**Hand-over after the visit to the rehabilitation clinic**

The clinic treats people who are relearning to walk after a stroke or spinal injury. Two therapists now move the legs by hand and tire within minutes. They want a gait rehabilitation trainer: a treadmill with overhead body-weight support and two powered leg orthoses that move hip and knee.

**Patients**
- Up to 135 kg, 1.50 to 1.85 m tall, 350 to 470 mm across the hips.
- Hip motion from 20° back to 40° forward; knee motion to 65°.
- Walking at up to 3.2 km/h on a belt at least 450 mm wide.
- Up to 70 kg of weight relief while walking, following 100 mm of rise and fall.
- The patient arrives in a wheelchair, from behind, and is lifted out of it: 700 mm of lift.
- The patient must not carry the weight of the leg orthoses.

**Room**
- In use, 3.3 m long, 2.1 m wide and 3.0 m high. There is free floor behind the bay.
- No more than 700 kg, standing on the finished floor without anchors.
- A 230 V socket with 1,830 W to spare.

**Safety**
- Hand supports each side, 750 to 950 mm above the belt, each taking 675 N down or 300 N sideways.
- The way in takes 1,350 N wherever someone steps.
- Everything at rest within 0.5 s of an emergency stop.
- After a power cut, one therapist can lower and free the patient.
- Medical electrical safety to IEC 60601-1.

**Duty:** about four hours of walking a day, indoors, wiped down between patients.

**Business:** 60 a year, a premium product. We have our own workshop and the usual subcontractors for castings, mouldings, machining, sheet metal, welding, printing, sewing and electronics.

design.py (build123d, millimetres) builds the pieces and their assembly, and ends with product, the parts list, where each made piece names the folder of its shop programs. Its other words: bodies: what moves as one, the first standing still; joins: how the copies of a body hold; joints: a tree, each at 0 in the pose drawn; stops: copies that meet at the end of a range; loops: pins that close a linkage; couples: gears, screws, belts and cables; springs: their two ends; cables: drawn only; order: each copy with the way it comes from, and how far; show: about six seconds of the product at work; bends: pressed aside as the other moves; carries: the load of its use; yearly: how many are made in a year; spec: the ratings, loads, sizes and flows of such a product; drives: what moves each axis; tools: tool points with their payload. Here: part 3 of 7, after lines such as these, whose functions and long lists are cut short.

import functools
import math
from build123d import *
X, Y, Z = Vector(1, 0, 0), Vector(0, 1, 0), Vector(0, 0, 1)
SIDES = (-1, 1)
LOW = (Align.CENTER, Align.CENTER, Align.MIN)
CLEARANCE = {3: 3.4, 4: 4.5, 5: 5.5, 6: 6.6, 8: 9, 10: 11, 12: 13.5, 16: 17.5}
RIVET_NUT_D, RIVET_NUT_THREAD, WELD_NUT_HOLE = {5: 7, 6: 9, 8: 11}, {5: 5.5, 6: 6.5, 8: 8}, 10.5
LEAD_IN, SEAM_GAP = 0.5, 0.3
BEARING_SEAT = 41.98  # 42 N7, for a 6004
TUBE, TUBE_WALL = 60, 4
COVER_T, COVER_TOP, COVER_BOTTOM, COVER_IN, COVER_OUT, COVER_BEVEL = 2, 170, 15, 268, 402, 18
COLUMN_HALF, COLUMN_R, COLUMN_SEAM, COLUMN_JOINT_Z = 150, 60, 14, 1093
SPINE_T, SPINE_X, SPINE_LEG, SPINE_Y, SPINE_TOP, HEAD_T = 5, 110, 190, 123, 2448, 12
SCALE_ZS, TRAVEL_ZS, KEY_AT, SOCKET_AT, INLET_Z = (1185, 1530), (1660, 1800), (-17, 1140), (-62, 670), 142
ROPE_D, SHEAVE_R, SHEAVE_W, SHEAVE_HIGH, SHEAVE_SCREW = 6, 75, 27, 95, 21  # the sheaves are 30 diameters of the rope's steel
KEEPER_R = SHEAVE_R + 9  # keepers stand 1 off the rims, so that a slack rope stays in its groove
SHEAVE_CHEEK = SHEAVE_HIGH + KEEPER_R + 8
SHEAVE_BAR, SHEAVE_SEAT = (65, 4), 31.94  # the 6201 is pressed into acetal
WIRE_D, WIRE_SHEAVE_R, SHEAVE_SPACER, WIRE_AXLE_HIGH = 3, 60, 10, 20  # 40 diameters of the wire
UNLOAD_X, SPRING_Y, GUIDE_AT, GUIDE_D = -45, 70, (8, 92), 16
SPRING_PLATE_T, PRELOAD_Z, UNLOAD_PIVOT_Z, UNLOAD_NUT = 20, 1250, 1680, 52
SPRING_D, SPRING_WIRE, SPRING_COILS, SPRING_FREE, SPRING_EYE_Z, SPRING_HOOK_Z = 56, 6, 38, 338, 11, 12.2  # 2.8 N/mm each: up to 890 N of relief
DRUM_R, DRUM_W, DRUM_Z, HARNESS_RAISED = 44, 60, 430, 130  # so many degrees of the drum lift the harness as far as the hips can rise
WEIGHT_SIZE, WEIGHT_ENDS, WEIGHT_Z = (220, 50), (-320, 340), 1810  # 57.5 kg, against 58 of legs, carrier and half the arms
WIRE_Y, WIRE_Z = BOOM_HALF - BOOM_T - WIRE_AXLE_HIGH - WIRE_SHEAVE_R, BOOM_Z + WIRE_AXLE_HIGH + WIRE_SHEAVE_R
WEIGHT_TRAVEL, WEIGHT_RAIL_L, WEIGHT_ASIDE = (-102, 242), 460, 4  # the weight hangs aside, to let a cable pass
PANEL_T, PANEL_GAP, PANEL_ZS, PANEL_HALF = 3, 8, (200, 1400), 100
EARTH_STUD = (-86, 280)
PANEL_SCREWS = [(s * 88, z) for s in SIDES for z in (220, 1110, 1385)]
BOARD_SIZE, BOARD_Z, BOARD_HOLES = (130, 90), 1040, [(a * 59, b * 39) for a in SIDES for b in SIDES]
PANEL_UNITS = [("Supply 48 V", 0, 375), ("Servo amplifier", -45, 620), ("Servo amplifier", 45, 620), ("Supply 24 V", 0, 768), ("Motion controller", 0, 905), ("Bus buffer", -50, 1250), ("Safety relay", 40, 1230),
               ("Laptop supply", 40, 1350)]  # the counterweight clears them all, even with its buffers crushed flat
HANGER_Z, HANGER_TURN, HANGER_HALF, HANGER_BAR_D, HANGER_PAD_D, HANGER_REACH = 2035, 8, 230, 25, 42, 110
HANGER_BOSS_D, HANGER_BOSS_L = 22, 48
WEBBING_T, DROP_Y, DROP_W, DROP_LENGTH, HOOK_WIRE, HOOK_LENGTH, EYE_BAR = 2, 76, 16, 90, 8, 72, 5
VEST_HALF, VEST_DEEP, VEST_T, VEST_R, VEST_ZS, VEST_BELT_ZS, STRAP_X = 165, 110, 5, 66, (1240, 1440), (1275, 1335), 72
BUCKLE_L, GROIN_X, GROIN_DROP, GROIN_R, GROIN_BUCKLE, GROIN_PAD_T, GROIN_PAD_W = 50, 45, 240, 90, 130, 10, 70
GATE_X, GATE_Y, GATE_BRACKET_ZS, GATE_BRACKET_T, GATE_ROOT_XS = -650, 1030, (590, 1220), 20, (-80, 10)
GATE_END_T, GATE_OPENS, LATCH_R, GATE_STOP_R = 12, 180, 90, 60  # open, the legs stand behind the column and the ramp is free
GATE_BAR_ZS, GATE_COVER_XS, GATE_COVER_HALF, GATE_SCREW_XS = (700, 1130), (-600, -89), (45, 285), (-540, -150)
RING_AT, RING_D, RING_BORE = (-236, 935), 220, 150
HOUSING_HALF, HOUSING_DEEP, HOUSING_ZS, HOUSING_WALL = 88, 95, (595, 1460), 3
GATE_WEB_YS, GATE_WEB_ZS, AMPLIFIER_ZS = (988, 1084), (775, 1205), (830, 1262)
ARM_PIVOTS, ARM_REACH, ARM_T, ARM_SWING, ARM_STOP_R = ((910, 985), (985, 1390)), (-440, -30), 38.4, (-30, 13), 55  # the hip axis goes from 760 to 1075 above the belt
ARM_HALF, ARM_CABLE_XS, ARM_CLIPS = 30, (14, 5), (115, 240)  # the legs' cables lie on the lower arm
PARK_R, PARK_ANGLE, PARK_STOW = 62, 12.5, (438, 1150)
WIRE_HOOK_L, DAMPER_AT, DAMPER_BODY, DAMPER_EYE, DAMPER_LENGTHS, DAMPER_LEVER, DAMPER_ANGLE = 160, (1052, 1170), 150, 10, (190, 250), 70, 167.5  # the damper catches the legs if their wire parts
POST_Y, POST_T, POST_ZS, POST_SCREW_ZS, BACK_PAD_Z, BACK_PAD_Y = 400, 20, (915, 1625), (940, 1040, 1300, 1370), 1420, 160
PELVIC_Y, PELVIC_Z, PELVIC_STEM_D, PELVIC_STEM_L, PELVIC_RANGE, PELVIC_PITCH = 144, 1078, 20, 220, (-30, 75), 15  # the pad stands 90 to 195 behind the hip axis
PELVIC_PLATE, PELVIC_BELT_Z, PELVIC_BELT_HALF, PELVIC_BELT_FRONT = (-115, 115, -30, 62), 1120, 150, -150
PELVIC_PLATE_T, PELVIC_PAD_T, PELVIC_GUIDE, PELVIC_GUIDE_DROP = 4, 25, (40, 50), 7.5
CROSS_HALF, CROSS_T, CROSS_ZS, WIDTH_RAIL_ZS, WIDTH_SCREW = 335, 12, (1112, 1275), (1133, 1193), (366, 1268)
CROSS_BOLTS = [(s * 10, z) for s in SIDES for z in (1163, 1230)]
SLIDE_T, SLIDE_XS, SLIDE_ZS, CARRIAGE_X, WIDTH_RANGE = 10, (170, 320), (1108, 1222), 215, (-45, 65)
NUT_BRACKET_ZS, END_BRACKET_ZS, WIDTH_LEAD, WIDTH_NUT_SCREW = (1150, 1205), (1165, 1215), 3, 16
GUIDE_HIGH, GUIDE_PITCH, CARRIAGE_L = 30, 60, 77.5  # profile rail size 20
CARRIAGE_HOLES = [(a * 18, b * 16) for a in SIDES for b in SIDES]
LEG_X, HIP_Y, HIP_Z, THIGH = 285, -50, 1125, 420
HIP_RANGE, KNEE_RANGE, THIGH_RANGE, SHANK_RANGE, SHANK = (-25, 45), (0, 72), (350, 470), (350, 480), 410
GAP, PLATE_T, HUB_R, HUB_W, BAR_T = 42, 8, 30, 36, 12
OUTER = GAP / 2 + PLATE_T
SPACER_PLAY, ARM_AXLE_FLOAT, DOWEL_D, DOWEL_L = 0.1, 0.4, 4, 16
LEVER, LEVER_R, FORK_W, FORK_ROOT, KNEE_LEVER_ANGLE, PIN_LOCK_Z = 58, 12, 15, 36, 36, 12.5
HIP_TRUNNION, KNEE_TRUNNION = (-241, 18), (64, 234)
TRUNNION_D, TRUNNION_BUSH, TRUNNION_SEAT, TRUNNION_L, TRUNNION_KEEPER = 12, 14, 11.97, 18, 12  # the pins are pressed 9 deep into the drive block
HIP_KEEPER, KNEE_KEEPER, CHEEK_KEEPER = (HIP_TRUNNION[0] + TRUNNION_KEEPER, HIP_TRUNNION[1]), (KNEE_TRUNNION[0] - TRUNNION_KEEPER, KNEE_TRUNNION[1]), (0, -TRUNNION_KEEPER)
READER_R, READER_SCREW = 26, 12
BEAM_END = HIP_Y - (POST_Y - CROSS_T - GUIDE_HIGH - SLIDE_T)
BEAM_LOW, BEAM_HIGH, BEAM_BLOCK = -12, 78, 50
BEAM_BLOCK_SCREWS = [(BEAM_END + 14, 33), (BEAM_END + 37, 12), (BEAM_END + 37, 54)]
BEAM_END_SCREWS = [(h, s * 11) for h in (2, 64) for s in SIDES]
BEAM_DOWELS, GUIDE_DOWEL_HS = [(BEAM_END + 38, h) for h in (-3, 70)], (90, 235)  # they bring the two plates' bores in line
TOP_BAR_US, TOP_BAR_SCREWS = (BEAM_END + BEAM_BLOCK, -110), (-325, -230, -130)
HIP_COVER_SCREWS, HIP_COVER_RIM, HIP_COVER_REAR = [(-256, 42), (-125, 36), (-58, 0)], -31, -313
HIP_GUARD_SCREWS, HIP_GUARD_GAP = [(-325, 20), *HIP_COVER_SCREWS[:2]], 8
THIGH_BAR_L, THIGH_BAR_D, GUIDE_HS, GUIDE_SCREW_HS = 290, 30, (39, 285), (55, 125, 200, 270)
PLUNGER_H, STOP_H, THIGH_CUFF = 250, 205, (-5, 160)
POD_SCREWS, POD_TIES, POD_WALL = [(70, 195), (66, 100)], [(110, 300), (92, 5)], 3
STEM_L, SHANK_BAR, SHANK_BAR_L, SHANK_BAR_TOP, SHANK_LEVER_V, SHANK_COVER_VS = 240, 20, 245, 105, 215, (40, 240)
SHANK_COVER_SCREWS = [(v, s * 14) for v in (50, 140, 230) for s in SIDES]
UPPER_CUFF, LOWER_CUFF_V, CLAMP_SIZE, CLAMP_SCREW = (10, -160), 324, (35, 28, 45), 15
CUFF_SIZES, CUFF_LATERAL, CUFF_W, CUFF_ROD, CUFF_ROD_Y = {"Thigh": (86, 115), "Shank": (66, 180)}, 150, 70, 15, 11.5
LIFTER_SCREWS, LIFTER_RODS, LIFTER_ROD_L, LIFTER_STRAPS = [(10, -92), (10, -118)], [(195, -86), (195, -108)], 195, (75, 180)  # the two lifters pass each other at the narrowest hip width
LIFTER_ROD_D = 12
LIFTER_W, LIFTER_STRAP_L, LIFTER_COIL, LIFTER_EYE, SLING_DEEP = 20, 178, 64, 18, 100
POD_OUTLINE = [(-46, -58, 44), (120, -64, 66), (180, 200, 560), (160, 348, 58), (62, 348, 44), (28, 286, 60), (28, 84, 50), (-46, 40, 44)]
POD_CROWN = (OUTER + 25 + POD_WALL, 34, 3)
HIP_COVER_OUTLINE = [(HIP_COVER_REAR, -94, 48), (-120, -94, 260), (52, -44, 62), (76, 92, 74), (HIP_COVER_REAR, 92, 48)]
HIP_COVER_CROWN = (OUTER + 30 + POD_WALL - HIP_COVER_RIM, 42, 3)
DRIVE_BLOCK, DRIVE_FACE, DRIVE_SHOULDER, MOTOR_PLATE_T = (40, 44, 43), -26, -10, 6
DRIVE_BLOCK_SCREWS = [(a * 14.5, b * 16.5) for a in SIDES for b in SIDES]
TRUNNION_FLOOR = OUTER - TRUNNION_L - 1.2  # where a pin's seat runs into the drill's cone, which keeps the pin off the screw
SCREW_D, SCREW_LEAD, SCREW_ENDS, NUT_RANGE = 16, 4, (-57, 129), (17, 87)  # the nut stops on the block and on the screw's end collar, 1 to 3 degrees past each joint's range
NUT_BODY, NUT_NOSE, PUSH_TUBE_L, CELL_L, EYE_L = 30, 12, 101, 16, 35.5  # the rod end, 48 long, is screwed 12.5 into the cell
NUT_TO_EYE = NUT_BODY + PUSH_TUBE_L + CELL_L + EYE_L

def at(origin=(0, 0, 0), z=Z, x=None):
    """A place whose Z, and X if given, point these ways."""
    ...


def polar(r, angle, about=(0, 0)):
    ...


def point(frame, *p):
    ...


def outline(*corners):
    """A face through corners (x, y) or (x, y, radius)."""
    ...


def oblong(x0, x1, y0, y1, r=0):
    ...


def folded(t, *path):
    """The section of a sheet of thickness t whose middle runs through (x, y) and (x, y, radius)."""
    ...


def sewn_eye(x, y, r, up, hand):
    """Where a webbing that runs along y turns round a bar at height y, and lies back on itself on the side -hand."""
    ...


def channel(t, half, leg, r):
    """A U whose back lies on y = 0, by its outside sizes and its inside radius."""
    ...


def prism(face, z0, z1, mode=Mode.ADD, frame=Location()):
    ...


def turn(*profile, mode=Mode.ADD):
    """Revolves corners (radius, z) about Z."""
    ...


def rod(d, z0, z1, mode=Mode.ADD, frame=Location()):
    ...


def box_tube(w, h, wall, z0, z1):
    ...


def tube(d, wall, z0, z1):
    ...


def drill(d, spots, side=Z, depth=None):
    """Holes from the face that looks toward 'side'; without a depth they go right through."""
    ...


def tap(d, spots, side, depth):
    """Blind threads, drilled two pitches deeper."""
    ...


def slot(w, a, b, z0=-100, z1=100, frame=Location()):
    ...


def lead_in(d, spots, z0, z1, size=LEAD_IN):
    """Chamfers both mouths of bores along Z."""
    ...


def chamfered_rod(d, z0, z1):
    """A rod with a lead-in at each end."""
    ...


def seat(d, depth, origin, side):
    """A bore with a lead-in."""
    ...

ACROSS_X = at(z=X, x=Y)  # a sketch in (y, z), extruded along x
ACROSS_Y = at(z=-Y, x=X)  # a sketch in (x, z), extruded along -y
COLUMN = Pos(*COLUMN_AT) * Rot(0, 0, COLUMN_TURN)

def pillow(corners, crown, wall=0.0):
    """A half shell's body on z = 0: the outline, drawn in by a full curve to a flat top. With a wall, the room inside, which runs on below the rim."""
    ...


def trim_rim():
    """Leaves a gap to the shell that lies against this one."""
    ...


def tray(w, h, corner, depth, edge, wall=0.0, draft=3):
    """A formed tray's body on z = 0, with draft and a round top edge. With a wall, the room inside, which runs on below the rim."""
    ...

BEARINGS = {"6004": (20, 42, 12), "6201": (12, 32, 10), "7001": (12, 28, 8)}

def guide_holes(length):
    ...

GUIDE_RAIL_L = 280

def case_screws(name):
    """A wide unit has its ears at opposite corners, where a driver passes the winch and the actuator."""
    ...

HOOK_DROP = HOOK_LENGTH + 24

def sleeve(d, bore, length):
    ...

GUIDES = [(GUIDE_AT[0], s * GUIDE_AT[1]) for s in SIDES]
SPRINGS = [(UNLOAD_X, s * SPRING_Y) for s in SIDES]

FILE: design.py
def make_spring_plate():
    with BuildPart() as plate:
        prism(oblong(-77, 23, -110, 110, 10), 0, SPRING_PLATE_T)
        drill(18, GUIDES)
        drill(CLEARANCE[10], [(UNLOAD_X, 0)])
        drill(10, SPRINGS)
        drill(8, [(UNLOAD_X, s * SHEAVE_SCREW) for s in SIDES])
        tap(5, [(UNLOAD_X, -110, SPRING_PLATE_T / 2)], -Y, 8)
    return plate.part


UNLOAD_Z = UNLOAD_PIVOT_Z + UNLOAD_NUT + NUT_TO_EYE - EYE_L
SPRING_FITTED = UNLOAD_Z - PRELOAD_Z - SPRING_PLATE_T - 2 * SPRING_HOOK_Z


POINTER_DROP = UNLOAD_Z + SPRING_PLATE_T / 2 - sum(TRAVEL_ZS) / 2


def make_pointer_strip():
    with BuildPart() as strip:
        prism(oblong(-8, 8, -POINTER_DROP - 8, 8, 4), 0, 3)
        drill(CLEARANCE[5], [(0, 0)])
        drill(5, [(0, -POINTER_DROP)])
    return strip.part


def make_unloading_spring():
    with BuildPart() as spring:
        tube(SPRING_D, SPRING_WIRE, 0, SPRING_FITTED)
    return spring.part


def make_sheave_bracket():
    w, t = SHEAVE_BAR
    with BuildPart() as bracket:
        prism(channel(t, SHEAVE_SPACER + 9, SHEAVE_CHEEK, t), -w / 2, w / 2, frame=ACROSS_X)
        drill(CLEARANCE[8], [(s * SHEAVE_SCREW, 0) for s in SIDES])
        drill(CLEARANCE[10], [(0, 0)])
        drill(12.2, [(0, 0, SHEAVE_HIGH)], Y)
        drill(CLEARANCE[6], [(0, 0, SHEAVE_HIGH + KEEPER_R)], Y)
    return bracket.part


def sheave(r, rope, groove):
    rim, half = r + rope / 2 + 1, SHEAVE_W / 2
    root = r - rope / 2
    turn((14, -half), (rim - LEAD_IN, -half), (rim, LEAD_IN - half), (rim, -groove), (root, -groove, groove), (root, groove, groove), (rim, groove), (rim, half - LEAD_IN), (rim - LEAD_IN, half), (14, half))
    seat(SHEAVE_SEAT, half + 5, (0, 0, half), Z)


def make_rope_sheave():
    with BuildPart() as wheel:
        sheave(SHEAVE_R, ROPE_D, 4)
    return wheel.part


def make_wire_sheave():
    with BuildPart() as wheel:
        sheave(WIRE_SHEAVE_R, WIRE_D, 2.5)
    return wheel.part


def make_sheave_spacer():
    with BuildPart() as spacer:
        sleeve(18, 12.4, SHEAVE_SPACER)
    return spacer.part


def make_winch_drum():
    core = DRUM_R - ROPE_D / 2
    with BuildPart() as drum:
        turn((12.5, 0), (54, 0), (54, 5), (core, 5), (core, DRUM_W - 5), (54, DRUM_W - 5), (54, DRUM_W), (12.5, DRUM_W))
        drill(10, [(core, 0, z) for z in (18, 42)], X, core - 9)
        prism(oblong(0, 15.8, -4, 4), 0, DRUM_W, Mode.SUBTRACT)  # keyway DIN 6885, 8 x 7
        drill(7, [(0, core + 4.5, DRUM_W)], Z, 5)  # the rope's end has a swaged ferrule behind the flange, and two dead turns
    return drum.part


def make_counterweight():
    w, t = WEIGHT_SIZE
    with BuildPart() as weight:
        prism(oblong(WEIGHT_ASIDE - w / 2, WEIGHT_ASIDE + w / 2, -t / 2, t / 2), *WEIGHT_ENDS)
        with Locations(*[at((y, t / 2, x), Y) for x, y in CARRIAGE_HOLES]):
            CounterSinkHole(CLEARANCE[5] / 2, 5.6, counter_sink_angle=90)
        tap(8, [(WIRE_Y, 0, WEIGHT_ENDS[1])], Z, 16)
    return weight.part


def panel_nuts():
    return [(x + a, z + b) for name, x, z in PANEL_UNITS for a, b in case_screws(name)] + [EARTH_STUD]


def make_electrical_panel():
    with BuildPart() as panel:
        prism(oblong(-PANEL_HALF, PANEL_HALF, *PANEL_ZS, 5), 0, PANEL_T)
        drill(CLEARANCE[5], PANEL_SCREWS)
        drill(RIVET_NUT_D[5], panel_nuts())
        drill(3, [(x, BOARD_Z + y) for x, y in BOARD_HOLES])
    return panel.part


def make_interlock_board():
    w, h = BOARD_SIZE
    with BuildPart() as board:
        prism(oblong(-w / 2, w / 2, -h / 2, h / 2), 0, 1.6)
        drill(3.2, BOARD_HOLES)
    return board.part


def make_board_spacer():
    with BuildPart() as spacer:
        tube(6, 1.4, 0, 6)
    return spacer.part


# ---------------------------------------------------------------- Hanger and harness

def make_hanger_beam():
    with BuildPart() as beam:
        box_tube(60, 40, 2, -HANGER_HALF - 20, HANGER_HALF + 20)
        drill(HANGER_BAR_D, [(0, 0, s * HANGER_HALF) for s in SIDES], X)
        drill(HANGER_BOSS_D, [(0, 0, 0)], Y)
    return beam.part


def make_hanger_boss():
    with BuildPart() as boss:
        sleeve(HANGER_BOSS_D - 0.2, 12.5, HANGER_BOSS_L)
    return boss.part


def make_hanger_bar():
    with BuildPart() as bar:
        tube(HANGER_BAR_D, 2.5, -HANGER_REACH, HANGER_REACH)
    return bar.part


def make_hanger_pad():
    with BuildPart() as pad:
        tube(HANGER_PAD_D, (HANGER_PAD_D - HANGER_BAR_D) / 2, 32, HANGER_REACH + 2)
    return pad.part


DROP_R = (HOOK_WIRE + WEBBING_T) / 2


def make_drop_loop():
    """A sewn loop over the hanger's pad, whose middle is the origin, with a tight eye for the snap hook."""
    r, near, eye = HANGER_PAD_D / 2 + WEBBING_T / 2, WEBBING_T / 2 + 0.05, DROP_R * math.sqrt(2)
    side = [(r, r, r), (r, -14, r), (near, -52, 6), (near, eye - near - DROP_LENGTH, 3.5), (eye, -DROP_LENGTH, DROP_R)]
    with BuildPart() as loop:
        path = [(near, -68.1), *side[3:], (0, -DROP_LENGTH - eye, DROP_R), *[(-x, y, radius) for x, y, radius in side[::-1]], *side[:3], (near, -67.9)]
        prism(folded(WEBBING_T, *path), -DROP_W / 2, DROP_W / 2)
    return loop.part


STRAP_WAY = Vector(STRAP_X - HANGER_HALF, 0, VEST_ZS[1] - 70 - HANGER_Z)
EYE_R = EYE_BAR / 2 + 0.05 + WEBBING_T / 2
STRAP_TOP, STRAP_OUT = -DROP_LENGTH - HOOK_DROP, VEST_DEEP + WEBBING_T / 2 - DROP_Y
STRAP_LEAN = (EYE_R, STRAP_TOP - 62), (STRAP_OUT, 150 - STRAP_WAY.length)


def make_suspension_strap():
    """Hangs along -Y from the hanger's bar, and leans out along X to the vest."""
    with BuildPart() as strap:
        prism(folded(WEBBING_T, *sewn_eye(EYE_R, STRAP_TOP, EYE_R, 1, 1)[::-1], *[(*p, 50) for p in STRAP_LEAN], (STRAP_OUT, -STRAP_WAY.length)), -20, 20)
    return strap.part


def waist_band(t, grow, gap):
    """Round the patient's chest, 'grow' outside the vest, open by 'gap' to each side of the middle in front."""
    half, deep, r = VEST_HALF + grow, VEST_DEEP + grow, VEST_R + grow
    return folded(t, (gap, -deep), (half, -deep, r), (half, deep, r), (-half, deep, r), (-half, -deep, r), (-gap, -deep))


def make_vest():
    with BuildPart() as vest:
        prism(waist_band(VEST_T, -VEST_T / 2, 12), VEST_ZS[0], VEST_ZS[1] + 50)
        for s in SIDES:  # room under the arms, and the neckline
            prism(oblong(s * (VEST_HALF - VEST_R - 3), s * 300, VEST_ZS[1] - 50, 1600), -200, 200, Mode.SUBTRACT, ACROSS_Y)
        prism(outline((-48, VEST_ZS[1] + 51), (-12, VEST_ZS[1] - 20), (12, VEST_ZS[1] - 20), (48, VEST_ZS[1] + 51)), 0, 200, Mode.SUBTRACT, ACROSS_Y)
    return vest.part


def buckled_belt(half, front, rear, r_front, r_rear, tail):
    """By its middle line. One end is sewn round the buckle in front; the other turns round the buckle's second bar, and lies back on the belt through the corners of 'tail'."""
    bar, lap = BUCKLE_L / 2, WEBBING_T + 0.1
    sewn, drawn = [[(b, a, *r) for a, b, *r in sewn_eye(front, s * bar, EYE_R, -s, 1)] for s in (1, -1)]
    loop = (half, front, r_front), (half, rear, r_rear), (-half, rear, r_rear), (-half, front, r_front)
    prism(folded(WEBBING_T, *sewn[::-1], *loop, *drawn[:-1], (-half - lap, front - lap, r_front + lap), *tail), -20, 20)


def make_vest_belt():
    """For girths up to 1340."""
    mid, out = WEBBING_T / 2, 1.5 * WEBBING_T + 0.1
    with BuildPart() as belt:
        buckled_belt(VEST_HALF + mid, -VEST_DEEP - mid, VEST_DEEP + mid, VEST_R + mid, VEST_R + mid, [(-VEST_HALF - out, VEST_DEEP + out, VEST_R + out), (VEST_R + 4 - VEST_HALF, VEST_DEEP + out)])
    return belt.part


GROIN_HALF = VEST_DEEP - VEST_T - WEBBING_T / 2


def make_groin_strap():
    """Sewn to the vest's back; it passes between the legs, and its tail is drawn through the buckle in front and lies back on the strap."""
    x, r, low, lap = GROIN_HALF, GROIN_R + WEBBING_T / 2, WEBBING_T / 2, WEBBING_T + 0.1
    with BuildPart() as strap:
        prism(folded(WEBBING_T, (x, GROIN_DROP + 50), (x, low, r), (-x, low, r), *sewn_eye(-x, GROIN_BUCKLE, EYE_R, 1, 1)[:-1], (-x - lap, low - lap, r + lap), (0, low - lap)), -20, 20)
    return strap.part


def make_groin_tab():
    """Hangs the buckle from the vest's front."""
    with BuildPart() as tab:
        prism(folded(WEBBING_T, (-GROIN_HALF, GROIN_DROP + 50), *sewn_eye(-GROIN_HALF, GROIN_BUCKLE + BUCKLE_L, EYE_R, -1, 1)), -20, 20)
    return tab.part


def make_groin_pad():
    with BuildPart() as pad:
        prism(channel(GROIN_PAD_T, GROIN_HALF - WEBBING_T / 2, GROIN_BUCKLE - 16, GROIN_R - GROIN_PAD_T), -GROIN_PAD_W / 2, GROIN_PAD_W / 2)
    return pad.part


# ---------------------------------------------------------------- Gate and pelvic unit

GATE_ROOT = point(COLUMN, sum(GATE_ROOT_XS) / 2, SPINE_Y)
LATCH_ANGLE = round(math.degrees(math.atan2(GATE_ROOT.Y - GATE_Y, GATE_ROOT.X - GATE_X)))
BUSH_FLANGE, GATE_SHIMS, GATE_PLAY = 1.5, 2, 0.3  # the shims, 2 as drawn, are chosen for each welded gate
GATE_POST_ZS = (GATE_BRACKET_ZS[0] + GATE_BRACKET_T + GATE_SHIMS + BUSH_FLANGE + GATE_END_T, GATE_BRACKET_ZS[1] - GATE_PLAY - BUSH_FLANGE - GATE_END_T)


def make_gate_bracket():
    """The hinge is the origin."""
    root = [point(COLUMN, x, y) - Vector(GATE_X, GATE_Y) for x, y in ((GATE_ROOT_XS[0], COLUMN_HALF + 8), (GATE_ROOT_XS[0], SPINE_Y + GATE_BRACKET_T), (GATE_ROOT_XS[1], SPINE_Y + GATE_BRACKET_T), (GATE_ROOT_XS[1], COLUMN_HALF + 8))]
    with BuildPart() as bracket:
        prism(outline((*polar(56, LATCH_ANGLE + 135), 38), (*polar(56, LATCH_ANGLE - 135), 38), *[(p.X, p.Y, r) for p, r in zip(root, (20, 0, 0, 20))]), 0, GATE_BRACKET_T)
        drill(20.3, [(0, 0)])
        drill(16, [polar(LATCH_R, LATCH_ANGLE)])  # M16 x 1.5 for the plunger
        drill(10, [polar(GATE_STOP_R, LATCH_ANGLE)])
    return bracket.part


def make_gate_post():
    with BuildPart() as post:
        box_tube(TUBE, TUBE, TUBE_WALL, *GATE_POST_ZS)
    return post.part


def make_gate_foot():
    with BuildPart() as foot:
        prism(oblong(-38, 38, -38, 38, 10), 0, GATE_END_T)
        drill(23, [(0, 0)])
        lead_in(23, [(0, 0)], 0, GATE_END_T, BUSH_FLANGE)
    return foot.part


def make_gate_sector():
    shut, opened = LATCH_ANGLE, LATCH_ANGLE - GATE_OPENS
    with BuildPart() as sector:
        prism(outline((38, LATCH_R + 16, 10), (-LATCH_R - 16, LATCH_R + 16, LATCH_R + 10), (-LATCH_R - 16, -LATCH_R - 16, LATCH_R + 10), (38, -LATCH_R - 16, 10)), 0, GATE_END_T)
        drill(23, [(0, 0)])
        lead_in(23, [(0, 0)], 0, GATE_END_T, BUSH_FLANGE)
        drill(10.3, [polar(LATCH_R, a) for a in (shut, opened)])
        slack = math.degrees(1 / GATE_STOP_R)
        with BuildSketch():
            SlotArc(Edge.make_three_point_arc(*[polar(GATE_STOP_R, a) for a in (shut - slack, shut - GATE_OPENS / 2, opened + slack)]), 12)
        extrude(amount=GATE_END_T, mode=Mode.SUBTRACT)
    return sector.part


def make_gate_pin():
    length = GATE_BRACKET_ZS[1] + GATE_BRACKET_T - GATE_BRACKET_ZS[0]
    with BuildPart() as pin:
        chamfered_rod(20, 0, length)
        tap(8, [(0, 0, 0)], -Z, 16)
        tap(8, [(0, 0, length)], Z, 16)
    return pin.part


def make_gate_bar():
    with BuildPart() as bar:
        box_tube(40, TUBE, TUBE_WALL, GATE_X + TUBE / 2, -OUTER)
        drill(5, [(0, 0, x) for x in GATE_SCREW_XS], X)
    return bar.part


ARM_ANGLE = math.degrees(math.atan2(ARM_REACH[1], ARM_REACH[0]))
ARM_L = math.hypot(*ARM_REACH)
ARM_TAIL = 10
ARM_STOPS = [polar(ARM_STOP_R, ARM_ANGLE + 180 - end + s * math.degrees(math.asin((ARM_TAIL + 5) / ARM_STOP_R)), ARM_PIVOTS[0]) for s, end in zip(SIDES, ARM_SWING[::-1])]
AMPLIFIER_Y = 1045
DAMPER_TOP = polar(DAMPER_LEVER, ARM_ANGLE + DAMPER_ANGLE, ARM_PIVOTS[1])


def make_gate_plate():
    (y0, z0), (y1, z1) = ARM_PIVOTS
    front, rear = GATE_WEB_YS[0] - 8, GATE_WEB_YS[1] + 16
    with BuildPart() as plate:
        prism(outline((front, 640, 8), (rear, 640, 8), (rear, z1 + 34, 8), (y1 - 34, z1 + 34, 32), (y1 - 34, z1 - 40, 20), (front, z1 - 70, 20), (front, z0 + 70, 10), (y0 - 34, z0 + 34, 30), (y0 - 34, z0 - 34, 30), (front, z0 - 70, 10)), 0, PLATE_T)
        drill(20, ARM_PIVOTS)
        lead_in(20, ARM_PIVOTS, 0, PLATE_T)
        drill(10, [*ARM_STOPS, DAMPER_AT])
        drill(14, [DAMPER_TOP])  # lets the damper's upper pin in
        drill(5, [(AMPLIFIER_Y, z + b) for z in AMPLIFIER_ZS for _, b in case_screws("Servo amplifier")])
        drill(36, [(AMPLIFIER_Y - 5, z0)])
    return plate.part


def make_gate_web():
    with BuildPart() as web:
        prism(oblong(-GAP / 2, GAP / 2, -115, 115), 0, PLATE_T)
        drill(5, [(0, 0)])
    return web.part


GATE_MID = sum(GATE_BAR_ZS) / 2

def gate_cover(up):
    """Its face lies on y = 0; X is up or down the gate and Z along it."""
    deep, half = GATE_COVER_HALF
    prism(channel(COVER_T, half, deep - 0.5, 16), *GATE_COVER_XS)
    drill(RING_BORE + 1, [(up * (RING_AT[1] - GATE_MID), 0, RING_AT[0])], Y)
    drill(CLEARANCE[5], [(z - GATE_MID, 0, x) for z in GATE_BAR_ZS for x in GATE_SCREW_XS], Y)


def make_front_gate_cover():
    with BuildPart() as cover:
        gate_cover(-1)
    return cover.part


def make_rear_gate_cover():
    with BuildPart() as cover:
        gate_cover(1)
    return cover.part


def make_gate_ring():
    deep = GATE_COVER_HALF[0] - 0.3
    with BuildPart() as ring:
        turn((RING_BORE / 2 - 4, -deep), (RING_BORE / 2, -deep), (RING_BORE / 2, 0), (RING_D / 2, 0), (RING_D / 2, 3), (RING_D / 2 - 4, 6), (RING_BORE / 2 - 4, 6, 5))
    return ring.part


HOUSING_MID, HOUSING_NOTCH = sum(HOUSING_ZS) / 2, 24
HOUSING_WINDOWS = [(-41, 41, z0 - HOUSING_MID, z1 - HOUSING_MID, 9) for z0, z1 in ((900, 1070), (1325, 1448))]


def housing_body(wall=0.0):
    return tray(2 * HOUSING_HALF, HOUSING_ZS[1] - HOUSING_ZS[0], 40, HOUSING_DEEP, 26, wall)


def housing_notches(side):
    return [oblong(side * 60, side * 110, z - HOUSING_MID - 34, z - HOUSING_MID + high) for z, high in zip(GATE_BAR_ZS, (60, 34))]  # the loom lies on the lower bar


def housing_shell(side):
    add(housing_body())
    add(housing_body(HOUSING_WALL), mode=Mode.SUBTRACT)
    trim_rim()
    for notch in housing_notches(side):
        prism(notch, -1, HOUSING_NOTCH, Mode.SUBTRACT)
    drill(CLEARANCE[5], [(0, z - HOUSING_MID) for z in GATE_WEB_ZS])


def make_front_housing():
    with BuildPart() as shell:
        housing_shell(-1)
        for window in HOUSING_WINDOWS:
            prism(oblong(*window), 60, 100, Mode.SUBTRACT)
    return shell.part


def make_rear_housing():
    with BuildPart() as shell:
        housing_shell(1)
    return shell.part


def make_pivot_boss():
    """Covers the lower arm's pivot, which is the origin; the housing lies toward +X."""
    face = GATE_Y - HOUSING_DEEP - ARM_PIVOTS[0][0] - 0.5
    with BuildPart() as boss:
        turn((20, 0), (23, 0), (23, 36), (70, 36), (70, 4), (73, 4), (73, 42, 14), (0, 42), (0, 39), (20, 39))
        split(bisect_by=Plane((face, 0, 0), z_dir=-X))
        prism(oblong(face - 3, face, -60, 60), 14, 38)
    return boss.part


def make_joint_ring():
    with BuildPart() as ring:
        tube(42, 4, 0, 2)
    return ring.part


ARM_KNOB_AT = (228, 42)


def make_arm_knob():
    with BuildPart() as knob:
        turn((0, 0), (28, 0), (28, 10), (26, 12), (14, 12), (13, 13), (0, 13))
    return knob.part


def arm_bores():
    for x in (0, ARM_L):
        drill(23, [(x, 0)])
        lead_in(23, [(x, 0)], -ARM_T / 2, ARM_T / 2, BUSH_FLANGE)


def make_lower_arm():
    """The rear pivot is the origin, and Y points down."""
    with BuildPart() as arm:
        prism(outline((-66, -ARM_TAIL, 4), (-36, -ARM_TAIL, 9), (-22, -ARM_HALF, 14), (ARM_L + 32, -ARM_HALF, 30), (ARM_L + 32, 44, 40), (ARM_L - 110, 104, 130), (130, ARM_HALF, 200), (-22, ARM_HALF, 14), (-36, ARM_TAIL, 9), (-66, ARM_TAIL, 4)), -ARM_T / 2, ARM_T / 2)
        arm_bores()
        drill(10.5, [(ARM_L - PARK_R, 0)])
    return arm.part


DAMPER_PIN = polar(DAMPER_LEVER, DAMPER_ANGLE)


def make_upper_arm():
    """The rear pivot is the origin, and Y points down. The damper's eye lies in a bore through the tail."""
    with BuildPart() as arm:
        prism(outline((-93, 6, 10), (-20, -25, 40), (ARM_L - 40, -84, 80), (ARM_L + 34, -8, 36), (ARM_L + 8, 30, 18), (ARM_L - 26, 24, 18), (ARM_L - 60, -34, 40), (-26, 28, 200), (-88, 33, 10)), -ARM_T / 2, ARM_T / 2)
        arm_bores()
        drill(25, [(*DAMPER_PIN, 0)], Vector(*polar(1, DAMPER_ANGLE - 90)))
        drill(10, [DAMPER_PIN])
    return arm.part


CARRIER_PIVOTS = [(y + ARM_REACH[0], z + ARM_REACH[1]) for y, z in ARM_PIVOTS]


def make_carrier_plate():
    (y0, z0), (y1, z1) = CARRIER_PIVOTS
    with BuildPart() as plate:
        prism(outline((POST_Y, z0 - 36, 4), (y0 + PARK_R + 22, z0 - 36, 24), (y0 + PARK_R + 22, z0 + 12, 24), (POST_Y + 55, z0 + 60, 40), (POST_Y + 55, z1 - 120, 60), (y1 + 34, z1 - 30, 30), (y1 + 34, z1 + 30, 28), (POST_Y, z1 + 30, 4)), 0, PLATE_T)
        drill(20, CARRIER_PIVOTS)
        lead_in(20, CARRIER_PIVOTS, 0, PLATE_T)
        drill(10.3, [polar(PARK_R, ARM_ANGLE + 180 - PARK_ANGLE, (y0, z0)), PARK_STOW])
        drill(CLEARANCE[8], [(POST_Y + POST_T / 2, z) for z in POST_SCREW_ZS])
    return plate.part


def make_back_post():
    low, high = POST_ZS
    with BuildPart() as post:
        prism(outline((-GAP / 2, low, 2), (GAP / 2, low, 2), (GAP / 2, BACK_PAD_Z - 24), (33, BACK_PAD_Z - 12), (33, high, 6), (-33, high, 6), (-33, BACK_PAD_Z - 12), (-GAP / 2, BACK_PAD_Z - 24)), 0, POST_T)
        slot(15, (0, BACK_PAD_Z), (0, high - 40))
        drill(8, CROSS_BOLTS)
        drill(CLEARANCE[8], [(x, PELVIC_Z + y) for x, y in PELVIC_BOLTS])
        drill(8, [(0, z, POST_T / 2) for z in POST_SCREW_ZS], X)
        tap(8, [(0, high, POST_T / 2)], Y, 16)
    return post.part


def make_back_pad_stem():
    length = POST_Y - BACK_PAD_Y
    with BuildPart() as stem:
        rod(30, 0, length)
        tap(8, [(0, 0, 0)], -Z, 20)
        tap(8, [(0, 0, length)], Z, 20)
    return stem.part


def make_back_pad_plate():
    with BuildPart() as plate:
        prism(oblong(-110, 110, -130, 50, 40), 0, 4)
        drill(CLEARANCE[8], [(0, 0)])
    return plate.part


def make_back_pad():
    with BuildPart() as pad:
        prism(oblong(-114, 114, -134, 54, 44), 0, 25)
        drill(20, [(0, 0)])
    return pad.part


PELVIC_GUIDE_L, PELVIC_PLUNGER = POST_Y - PELVIC_Y + PELVIC_RANGE[0], 170
PELVIC_BOLTS = [(s * 10, -21) for s in SIDES]


def make_pelvic_stem_guide():
    """Z runs forward from the back post along the stem, and Y up."""
    with BuildPart() as guide:
        with Locations((0, -PELVIC_GUIDE_DROP)):
            Box(*PELVIC_GUIDE, PELVIC_GUIDE_L, align=LOW)
        drill(PELVIC_STEM_D + 0.1, [(0, 0)])
        lead_in(PELVIC_STEM_D + 0.1, [(0, 0)], 0, PELVIC_GUIDE_L)
        tap(8, [(x, y, 0) for x, y in PELVIC_BOLTS], -Z, 18)
        drill(12, [(0, 0, PELVIC_PLUNGER)], Y, PELVIC_GUIDE[1])  # M12 x 1.5
    return guide.part


def make_pelvic_stem():
    first = POST_Y - PELVIC_PLUNGER - PELVIC_Y
    with BuildPart() as stem:
        chamfered_rod(PELVIC_STEM_D, -PELVIC_STEM_L, 0)
        tap(8, [(0, 0, 0)], Z, 20)
        drill(6.1, [(0, -PELVIC_STEM_D / 2, -first - v) for v in range(PELVIC_RANGE[0], PELVIC_RANGE[1] + 1, PELVIC_PITCH)], -Y, 9)
    return stem.part


def make_pelvic_plate():
    with BuildPart() as plate:
        prism(oblong(*PELVIC_PLATE, 16), 0, PELVIC_PLATE_T)
        drill(CLEARANCE[8], [(0, 0)])
    return plate.part


def make_pelvic_pad():
    with BuildPart() as pad:
        prism(oblong(*[v + math.copysign(4, v) for v in PELVIC_PLATE], 20), 0, PELVIC_PAD_T)
        drill(20, [(0, 0)])
    return pad.part


def make_pelvic_belt():
    with BuildPart() as belt:
        buckled_belt(PELVIC_BELT_HALF, PELVIC_BELT_FRONT, PELVIC_Y + WEBBING_T / 2, 66, 30, [(-PELVIC_BELT_HALF - WEBBING_T - 0.1, PELVIC_Y - 35)])
    return belt.part


WIDTH_RAIL_X = CROSS_HALF - GUIDE_RAIL_L / 2 - 8
WIDTH_STOPS = [(CARRIAGE_X + end + s * (CARRIAGE_L / 2 + 4), WIDTH_RAIL_ZS[1] - 17) for s, end in zip(SIDES, WIDTH_RANGE)]


def make_cross_plate():
    with BuildPart() as plate:
        prism(oblong(-CROSS_HALF, CROSS_HALF, *CROSS_ZS, 3), 0, CROSS_T)
        drill(CLEARANCE[8], CROSS_BOLTS)
        drill(5, [(s * WIDTH_RAIL_X + x, z) for s in SIDES for x in guide_holes(GUIDE_RAIL_L) for z in WIDTH_RAIL_ZS] + [(s * x, z) for s in SIDES for x, z in WIDTH_STOPS])
        for s in SIDES:
            tap(6, [(s * CROSS_HALF, z, CROSS_T / 2) for z in END_BRACKET_ZS], X * s, 14)
            slot(30, (s * 70, CROSS_ZS[1] - 35), (s * 270, CROSS_ZS[1] - 35))
    return plate.part


def make_screw_bracket():
    y, z = WIDTH_SCREW
    with BuildPart() as bracket:
        prism(outline((y + 14, END_BRACKET_ZS[0] - 14, 4), (POST_Y + 4, END_BRACKET_ZS[0] - 14, 4), (POST_Y + 4, z + 16, 6), (y - 16, z + 16, 14), (y - 16, z - 16, 14), (y + 14, z - 16, 6)), 0, PLATE_T)
        drill(10, [WIDTH_SCREW])
        drill(CLEARANCE[6], [(POST_Y - CROSS_T / 2, h) for h in END_BRACKET_ZS])
    return bracket.part


SLIDE_Y = HIP_Y - BEAM_END


def make_slide_plate():
    with BuildPart() as plate:
        prism(oblong(*SLIDE_XS, *SLIDE_ZS, 3), 0, SLIDE_T)
        drill(CLEARANCE[5], [(CARRIAGE_X + x, z + y) for x, y in CARRIAGE_HOLES for z in WIDTH_RAIL_ZS])
        drill(CLEARANCE[8], [(LEG_X + x, HIP_Z + h) for h, x in BEAM_END_SCREWS])
        tap(5, [(SLIDE_XS[0], z, SLIDE_T / 2) for z in NUT_BRACKET_ZS], -X, 12)
    return plate.part


def make_nut_bracket():
    y, z = WIDTH_SCREW
    with BuildPart() as bracket:
        prism(outline((SLIDE_Y - 6, NUT_BRACKET_ZS[0] - 12, 4), (SLIDE_Y + 16, NUT_BRACKET_ZS[0] - 12, 4), (SLIDE_Y + 16, z - 40, 6), (y + 19, z - 24, 6), (y + 19, z + 25, 8), (SLIDE_Y - 6, z + 25, 8)), 0, PLATE_T)
        drill(20.3, [WIDTH_SCREW])
        drill(4, [(y, z + s * WIDTH_NUT_SCREW) for s in SIDES])
        drill(CLEARANCE[5], [(SLIDE_Y + SLIDE_T / 2, h) for h in NUT_BRACKET_ZS])
    return bracket.part


# ---------------------------------------------------------------- Legs

def axle(length):
    turn((0, -4), (14.5, -4), (15, -3.5), (15, 0), (9.995, 0), (9.995, length - 1), (9.4, length), (0, length))
    tap(8, [(0, 0, length)], Z, 15)
    tap(8, [(0, 0, -4)], -Z, 15)


def make_joint_axle():
    """Its screw draws the plates on to the spacers and the bearings' inner rings."""
    with BuildPart() as part:
        axle(2 * OUTER - 2 * SPACER_PLAY)
    return part.part


def make_arm_axle():
    """Longer than the painted plates are apart, so that its cap seats on it and the arm stays free."""
    with BuildPart() as part:
        axle(2 * OUTER + ARM_AXLE_FLOAT)
    return part.part


def make_axle_cap():
    with BuildPart() as cap:
        sleeve(30, CLEARANCE[8] - 0.4, 4)
    return cap.part


def make_bearing_spacer():
    with BuildPart() as spacer:
        sleeve(26, 20.2, HUB_W - 2 * BEARINGS["6004"][2])
    return spacer.part


def make_side_spacer():
    with BuildPart() as spacer:
        sleeve(26, 20.2, (GAP - HUB_W) / 2 - SPACER_PLAY)
    return spacer.part


def reader_holes(angle):
    drill(10.5, [polar(READER_R, angle)])
    drill(3, [polar(s * READER_SCREW, angle + 90, polar(READER_R, angle)) for s in SIDES])


def make_hip_plate():
    with BuildPart() as plate:
        prism(outline((BEAM_END, BEAM_LOW, 2), (-275, -8, 200), (-125, 10, 40), (-60, -34, 40), (34, -34, 33), (34, 28, 27), (-30, 36, 60), (-105, BEAM_HIGH, 30), (BEAM_END, BEAM_HIGH, 2)), 0, PLATE_T)
        drill(20, [(0, 0)])
        drill(TRUNNION_BUSH, [HIP_TRUNNION])
        lead_in(20, [(0, 0)], 0, PLATE_T)
        drill(DOWEL_D, BEAM_DOWELS)
        drill(CLEARANCE[8], BEAM_BLOCK_SCREWS)
        drill(CLEARANCE[5], [(u, BEAM_HIGH - BAR_T / 2) for u in TOP_BAR_SCREWS])
        drill(5, [*HIP_COVER_SCREWS, HIP_GUARD_SCREWS[0], HIP_KEEPER])
        reader_holes(180)
    return plate.part


def make_hip_top_bar():
    with BuildPart() as bar:
        prism(oblong(*TOP_BAR_US, -GAP / 2, GAP / 2), 0, BAR_T)
        for s in SIDES:
            tap(5, [(u, s * GAP / 2, BAR_T / 2) for u in TOP_BAR_SCREWS], Y * s, 15)
    return bar.part


def make_beam_block():
    with BuildPart() as block:
        prism(oblong(BEAM_END, BEAM_END + BEAM_BLOCK, BEAM_LOW, BEAM_HIGH, 1), -GAP / 2, GAP / 2)
        drill(8, BEAM_BLOCK_SCREWS)
        for s in SIDES:
            drill(DOWEL_D, [(u, h, s * GAP / 2) for u, h in BEAM_DOWELS], Z * s, DOWEL_L - PLATE_T + 3)
        tap(8, [(BEAM_END, h, z) for h, z in BEAM_END_SCREWS], -X, 17)
    return block.part


def hub_and_lever(part, angle):
    """Forks the lever, and bores the hub for two bearings against a shoulder."""
    lever = Rot(0, 0, angle)
    roots = [e for e in part.edges().filter_by(Axis.Z) if abs(math.hypot(e.center().X, e.center().Y) - HUB_R) < 0.01 and e.length > HUB_W - 1 and not any(abs(v) < 0.01 for v in (e.center().X, e.center().Y))]
    fillet(roots, 6)
    prism(oblong(FORK_ROOT, LEVER + 20, -25, 25), -FORK_W / 2, FORK_W / 2, Mode.SUBTRACT, lever)
    drill(10, [polar(LEVER, angle)])
    drill(4, [(*polar(LEVER + LEVER_R, angle), PIN_LOCK_Z)], Vector(*polar(1, angle)), LEVER_R - 3)
    drill(36, [(0, 0)])
    for s in SIDES:
        seat(BEARING_SEAT, 12, (0, 0, s * HUB_W / 2), Z * s)


def lever_face(angle):
    return outline((0, -LEVER_R), (LEVER + LEVER_R, -LEVER_R, LEVER_R), (LEVER + LEVER_R, LEVER_R, LEVER_R), (0, LEVER_R)).moved(Rot(0, 0, angle))


THIGH_HOLES = range(THIGH_RANGE[0] - PLUNGER_H, THIGH_RANGE[1] - PLUNGER_H + 1, 10)


def make_thigh_bar():
    half, wide = THIGH_BAR_D / 2 - 0.05, GAP / 2 - 0.1
    with BuildPart() as bar:
        rod(2 * HUB_R, -HUB_W / 2, HUB_W / 2)
        prism(lever_face(90), -HUB_W / 2, HUB_W / 2)
        prism(outline((-half, 0), (-half, -THIGH_BAR_L, 3), (half, -THIGH_BAR_L, 3), (half, 0)), -HUB_W / 2, HUB_W / 2)
        hub_and_lever(bar, 90)
        prism(outline((-half, -50), (-half, -THIGH_BAR_L, 3), (half, -THIGH_BAR_L, 3), (half, -50)), -wide, wide)
        slot(12, (0, STOP_H - THIGH_RANGE[0] - 3), (0, STOP_H - THIGH_RANGE[1] + 3))
        drill(6.1, [(-half, -v, 0) for v in THIGH_HOLES], -X, 12)
    return bar.part


GUIDE_U = (THIGH_BAR_D + BAR_T) / 2
THIGH_CLAMP_SCREWS = [(THIGH_CUFF[0], THIGH_CUFF[1] + s * CLAMP_SCREW) for s in SIDES]


def make_thigh_plate():
    edge = GUIDE_U + BAR_T / 2
    with BuildPart() as plate:
        prism(outline((-33, -33, 32), (33, -33, 32), (33, 52, 12), (84, 84, 16), (84, 250, 14), (68, GUIDE_HS[1], 8), (-edge, GUIDE_HS[1], 3), (-edge, 44, 30), (-33, 24, 30)), 0, PLATE_T)
        prism(oblong(38, 72, 114, 180, 12), 0, PLATE_T, Mode.SUBTRACT)
        drill(20, [(0, 0)])
        drill(TRUNNION_BUSH, [KNEE_TRUNNION])
        lead_in(20, [(0, 0)], 0, PLATE_T)
        drill(DOWEL_D, [(s * GUIDE_U, h) for s in SIDES for h in GUIDE_DOWEL_HS])
        drill(CLEARANCE[5], [(s * GUIDE_U, h) for s in SIDES for h in GUIDE_SCREW_HS])
        drill(5, POD_SCREWS + THIGH_CLAMP_SCREWS + [KNEE_KEEPER])
        drill(6, [(0, STOP_H)])
        reader_holes(90)
    return plate.part


def make_thigh_guide():
    with BuildPart() as guide:
        prism(oblong(*GUIDE_HS, -GAP / 2, GAP / 2), 0, BAR_T)
        for s in SIDES:
            tap(5, [(h, s * GAP / 2, BAR_T / 2) for h in GUIDE_SCREW_HS], Y * s, 15)
            drill(DOWEL_D, [(h, s * GAP / 2, BAR_T / 2) for h in GUIDE_DOWEL_HS], Y * s, DOWEL_L - PLATE_T + 3)
        drill(12, [(PLUNGER_H, 0)])  # M12 x 1.5
    return guide.part


STEM = HUB_W / 2
SHANK_CLAMP_SCREWS = [(UPPER_CUFF[0], UPPER_CUFF[1] + s * CLAMP_SCREW) for s in SIDES]
SHANK_GROOVE = oblong(-STEM_L - 20, -SHANK_COVER_VS[0] + 4, -SHANK_BAR / 2 - 0.1, SHANK_BAR / 2 + 0.1, 6).moved(at((-STEM, 0, 0), X, Y))


def make_shank_head():
    with BuildPart() as head:
        rod(2 * HUB_R, -STEM, STEM)
        prism(lever_face(KNEE_LEVER_ANGLE), -STEM, STEM)
        prism(oblong(-STEM, STEM, -STEM_L, 0), -STEM, STEM)
        hub_and_lever(head, KNEE_LEVER_ANGLE)
        extrude(SHANK_GROOVE, amount=SHANK_BAR + 0.2, dir=X, mode=Mode.SUBTRACT)
        drill(5, SHANK_CLAMP_SCREWS)
        drill(6, LIFTER_SCREWS)
        tap(4, [(-STEM, -v, z) for v, z in SHANK_COVER_SCREWS], -X, 9)
    return head.part


SHANK_STOP_V = SHANK_BAR_TOP + 12


def make_shank_cover():
    with BuildPart() as cover:
        prism(oblong(*SHANK_COVER_VS, -STEM, STEM, 3), 0, 6)
        slot(9, (SHANK_STOP_V + SHANK_RANGE[0] - SHANK + 0.25, 0), (SHANK_STOP_V + SHANK_RANGE[1] - SHANK - 0.25, 0))
        drill(CLEARANCE[4], SHANK_COVER_SCREWS)
        drill(6, [(SHANK_LEVER_V, 0)])
    return cover.part


def make_shank_bar():
    """Z runs down from the knee."""
    with BuildPart() as bar:
        prism(oblong(-SHANK_BAR / 2, SHANK_BAR / 2, -SHANK_BAR / 2, SHANK_BAR / 2), SHANK_BAR_TOP, SHANK_BAR_TOP + SHANK_BAR_L)
        drill(5, [(0, 0, SHANK_STOP_V)], X)
        drill(5, [(0, 0, LOWER_CUFF_V + s * CLAMP_SCREW) for s in SIDES], Y)
    return bar.part


def make_rod_clamp():
    """Sits on y = 0; the square rod runs along X."""
    (w, t, h), half = CLAMP_SIZE, CUFF_ROD / 2 + 0.1
    with BuildPart() as clamp:
        prism(oblong(-w / 2, w / 2, 0, t), -h / 2, h / 2)
        prism(oblong(CUFF_ROD_Y - half, CUFF_ROD_Y + half, -half, half), -w, w, Mode.SUBTRACT, ACROSS_X)
        drill(CLEARANCE[5], [(0, 0, s * CLAMP_SCREW) for s in SIDES], Y)
        drill(6, [(0, t, 0)], Y, t - CUFF_ROD_Y)
    return clamp.part


CUFF_ROD_R, CUFF_ROD_REACH = 38, 215


def cuff_rod(kind):
    """The corner is the origin; one leg runs forward along X, the other inward along Y."""
    prism(folded(CUFF_ROD, (CUFF_SIZES[kind][1], 0), (0, 0, CUFF_ROD_R), (0, CUFF_ROD_REACH)), -CUFF_ROD / 2, CUFF_ROD / 2)


def make_thigh_cuff_rod():
    with BuildPart() as part:
        cuff_rod("Thigh")
    return part.part


def make_shank_cuff_rod():
    with BuildPart() as part:
        cuff_rod("Shank")
    return part.part


CUFF_T, CUFF_FLAT, CUFF_PAD_T, CUFF_STRAP_W, CUFF_EYE_R, CUFF_STUD_L = 5, 21, 6, 40, 4.1, 40  # 65 MPa at the studs under the hip's peak torque
CUFF_SLOT = (-11, -5.75)  # from the cuff's middle; the strap turns round the bar beyond it
CUFF_TAIL = 2 * WEBBING_T + 0.1  # from the strap's middle to its tail's, with the buckle's back between them


def cuff_shell(half):
    prism(channel(CUFF_T, half, half + 4, half - CUFF_FLAT - CUFF_T), -CUFF_W / 2, CUFF_W / 2)
    prism(oblong(half + CUFF_SLOT[0], half + CUFF_SLOT[1], -CUFF_STRAP_W / 2 - 1, CUFF_STRAP_W / 2 + 1), -100, 100, Mode.SUBTRACT, ACROSS_X)
    for s in SIDES:
        seat(5, CUFF_T, (0, CUFF_T, s * CLAMP_SCREW), Y)


def cuff_pad(half):
    prism(channel(CUFF_PAD_T, half - CUFF_T, half + 7, half - CUFF_FLAT - CUFF_T - CUFF_PAD_T), -CUFF_W / 2 - 5, CUFF_W / 2 + 5)
    prism(oblong(half + CUFF_SLOT[0] - CUFF_T, 2 * half, -CUFF_STRAP_W / 2 - 1, CUFF_STRAP_W / 2 + 1), -100, 100, Mode.SUBTRACT, ACROSS_X)


def cuff_strap(half):
    """One end is sewn round the shell's bar. The free end goes through the other slot, and is pulled tight through a cam buckle, which is sewn to the strap by its back bar; the stitches aren't drawn"""
    r, lap, eye, top = CUFF_EYE_R, WEBBING_T + 0.1, half - 4, 2 * half - 1
    x, corner = half - CUFF_T / 2 - r, half - 33
    turned = [(x, top, corner), (x, eye - r, r), (x + 2 * r, eye - r, r), (x + 2 * r, eye + 11, 10), (x + lap, eye + 23, 10)]
    sewn = [(-x - lap, top - corner - 1), *[(-u, v, radius) for u, v, radius in turned[::-1]]]
    prism(folded(WEBBING_T, *sewn, *turned, (x + lap, top + CUFF_TAIL, corner + lap), (-12, top + CUFF_TAIL, 10), (-34, top + 12)), -CUFF_STRAP_W / 2, CUFF_STRAP_W / 2)


def make_thigh_cuff():
    with BuildPart() as shell:
        cuff_shell(CUFF_SIZES["Thigh"][0])
    return shell.part


def make_shank_cuff():
    with BuildPart() as shell:
        cuff_shell(CUFF_SIZES["Shank"][0])
    return shell.part


def make_thigh_cuff_pad():
    with BuildPart() as pad:
        cuff_pad(CUFF_SIZES["Thigh"][0])
    return pad.part


def make_shank_cuff_pad():
    with BuildPart() as pad:
        cuff_pad(CUFF_SIZES["Shank"][0])
    return pad.part


def make_thigh_cuff_strap():
    with BuildPart() as strap:
        cuff_strap(CUFF_SIZES["Thigh"][0])
    return strap.part


def make_shank_cuff_strap():
    with BuildPart() as strap:
        cuff_strap(CUFF_SIZES["Shank"][0])
    return strap.part


def make_lifter_arm():
    (u, top), (_, low) = LIFTER_RODS
    with BuildPart() as arm:
        prism(outline((-4, -130, 5), (70, -130, 60), (u + 12, low - 11, 10), (u + 12, top + 11, 10), (-4, -80, 5)), 0, PLATE_T)
        slot(10, (60, -102), (160, -99))
        drill(CLEARANCE[6], LIFTER_SCREWS)
        drill(CLEARANCE[8], LIFTER_RODS)
    return arm.part


def make_lifter_rod():
    with BuildPart() as bar:
        rod(LIFTER_ROD_D, 0, LIFTER_ROD_L)
        tap(8, [(0, 0, 0)], -Z, 15)
        tap(8, [(0, 0, LIFTER_ROD_L)], Z, 15)
    return bar.part


def make_lifter_end():
    (u, top), (_, low) = LIFTER_RODS
    with BuildPart() as end:
        prism(oblong(u - 11, u + 11, low - 11, top + 11, 10), 0, PLATE_T)
        drill(CLEARANCE[8], LIFTER_RODS)
    return end.part


STRAP_R = LIFTER_ROD_D / 2 + 0.05 + WEBBING_T / 2


def make_lifter_strap():
    """Hangs over the lifter's rod, whose axis is Z."""
    with BuildPart() as strap:
        prism(folded(WEBBING_T, *sewn_eye(STRAP_R, 0, STRAP_R, 1, 1)[::-1], *sewn_eye(STRAP_R, -LIFTER_STRAP_L, EYE_R, -1, 1)), -LIFTER_W / 2, LIFTER_W / 2)
    return strap.part


SLING_HALF = (LIFTER_STRAPS[1] - LIFTER_STRAPS[0]) / 2 - EYE_R


def make_toe_sling():
    with BuildPart() as sling:
        ends = [sewn_eye(s * SLING_HALF, SLING_DEEP, EYE_R, 1, -s) for s in SIDES]
        prism(folded(WEBBING_T, *ends[0][::-1], (-SLING_HALF, 1, 20), (SLING_HALF, 1, 20), *ends[1]), -LIFTER_W / 2, LIFTER_W / 2)
    return sling.part


def make_toe_strap():
    with BuildPart() as strap:
        prism(channel(WEBBING_T, SLING_HALF - WEBBING_T / 2, 62, 34), -LIFTER_W / 2, LIFTER_W / 2)
    return strap.part


def make_hip_disc():
    with BuildPart() as disc:
        turn((4.3, 0), (44, 0), (50, 6), (50, 26), (49, 27), (42, 27), (42, 8), (4.3, 8))
    return disc.part


def make_hip_pad():
    with BuildPart() as pad:
        tube(130, 42, 0, 25)
    return pad.part


POD_NOTCH, POD_HOSE, POD_WINDOW = oblong(-70, 62, -90, GUIDE_HS[1] + 2, 9), oblong(98, 122, 325, 380, 9), (66, 84, 132, 164)


@functools.cache
def pod_body(hand, wall=0.0):
    return pillow([(hand * u, h, r) for u, h, r in POD_OUTLINE[::hand]], POD_CROWN, wall)


def pod_notches(hand):
    return [(face if hand > 0 else face.mirror(Plane.YZ), high) for face, high in ((POD_NOTCH, OUTER + 6), (POD_HOSE, 9))]


def pod_window(hand):
    u0, u1, h0, h1 = POD_WINDOW
    return oblong(hand * u0, hand * u1, h0, h1, 8.5)


def pod_shell(hand):
    add(pod_body(hand))
    add(pod_body(hand, POD_WALL), mode=Mode.SUBTRACT)
    trim_rim()
    for face, high in pod_notches(hand):
        prism(face, -1, high, Mode.SUBTRACT)
    drill(CLEARANCE[5], [(hand * u, h) for u, h in POD_SCREWS + POD_TIES])
    prism(pod_window(hand), POD_CROWN[0] - 8, POD_CROWN[0] + 1, Mode.SUBTRACT)


def make_right_pod_shell():
    with BuildPart() as shell:
        pod_shell(1)
    return shell.part


def make_left_pod_shell():
    with BuildPart() as shell:
        pod_shell(-1)
    return shell.part


def make_pod_tie():
    half = POD_CROWN[0] - POD_WALL
    with BuildPart() as tie:
        rod(10, -half, half)
        for s in SIDES:
            tap(5, [(0, 0, s * half)], Z * s, 10)
    return tie.part


HIP_COVER_NOTCHES = [oblong(-330, -262, BEAM_LOW - 3, BEAM_HIGH + 3, 9), outline((-125, -120, 9), (95, -120, 9), (95, 48, 9), (36, 48, 9), (36, -6, 9), (-125, -6, 9))]  # the second clears the shortest thigh's plunger and pod


@functools.cache
def hip_cover_body(hand, wall=0.0):
    return pillow([(hand * u, h, r) for u, h, r in HIP_COVER_OUTLINE[::hand]], HIP_COVER_CROWN, wall)


def hip_cover_notches(hand):
    return [(face if hand > 0 else face.mirror(Plane.YZ), OUTER + 4 - HIP_COVER_RIM) for face in HIP_COVER_NOTCHES]


def hip_cover(hand):
    add(hip_cover_body(hand))
    add(hip_cover_body(hand, POD_WALL), mode=Mode.SUBTRACT)
    for face, high in hip_cover_notches(hand):
        prism(face, -1, high, Mode.SUBTRACT)
    drill(CLEARANCE[5], [(hand * u, h) for u, h in HIP_COVER_SCREWS])


def make_right_hip_cover():
    with BuildPart() as cover:
        hip_cover(1)
    return cover.part


def make_left_hip_cover():
    with BuildPart() as cover:
        hip_cover(-1)
    return cover.part


def hip_guard(out):
    """Shuts the hip cover on the patient's side, over belt, pulleys and motor; its tab shuts the beam from below, behind the cover."""
    mid, rear, low, neck = -out * (OUTER + HIP_GUARD_GAP + COVER_T / 2), BEAM_END + BEAM_BLOCK - 2, BEAM_LOW - COVER_T, HIP_COVER_REAR - 4
    prism(outline((rear, low + 8), (neck, low + 8), (neck, low + 12, 1.5), (HIP_COVER_REAR, low + 12, 1.5), (HIP_COVER_REAR, -94, 48), (-128, -94, 10), (-128, 10, 10), (-115, 24, 10), (-115, 92, 10), (HIP_COVER_REAR + 20, 92, 30), (rear, 34, 20)), mid - COVER_T / 2, mid + COVER_T / 2)
    prism(folded(COVER_T, (low + 8, mid), (low, mid, 1.5 * COVER_T), (low, out * OUTER)), rear, neck, frame=ACROSS_X)
    drill(CLEARANCE[5], HIP_GUARD_SCREWS)


def make_right_hip_guard():
    with BuildPart() as guard:
        hip_guard(1)
    return guard.part


def make_left_hip_guard():
    with BuildPart() as guard:
        hip_guard(-1)
    return guard.part


# ---------------------------------------------------------------- Screw drive

def make_drive_block():
    w, h, length = DRIVE_BLOCK
    with BuildPart() as block:
        prism(oblong(-w / 2 + 0.05, w / 2 - 0.05, -h / 2, h / 2, 3), DRIVE_FACE, DRIVE_FACE + length)
        drill(SCREW_D + 1, [(0, 0)])
        drill(22, [(0, 0, DRIVE_SHOULDER)], -Z, 1)  # clears the inner ring
        seat(28, DRIVE_SHOULDER - DRIVE_FACE, (0, 0, DRIVE_FACE), -Z)
        tap(4, [(x, y, DRIVE_FACE) for x, y in DRIVE_BLOCK_SCREWS], -Z, 10)
        for s in SIDES:
            face = at((s * (w / 2 - 0.05), 0, 0), X * s)
            r, deep = TRUNNION_SEAT / 2, w / 2 - 0.05 - TRUNNION_FLOOR
            revolve(outline((0, 0), (r + LEAD_IN, 0), (r, -LEAD_IN), (r, -deep), (0, -deep - 0.6 * r)).moved(face * Location(Plane.XZ)), axis=Axis.X, mode=Mode.SUBTRACT)
    return block.part


def make_trunnion_pin():
    """Its thread takes a puller."""
    with BuildPart() as pin:
        chamfered_rod(TRUNNION_D, -TRUNNION_L, 0)
        tap(5, [(0, 0, 0)], Z, 8)
    return pin.part
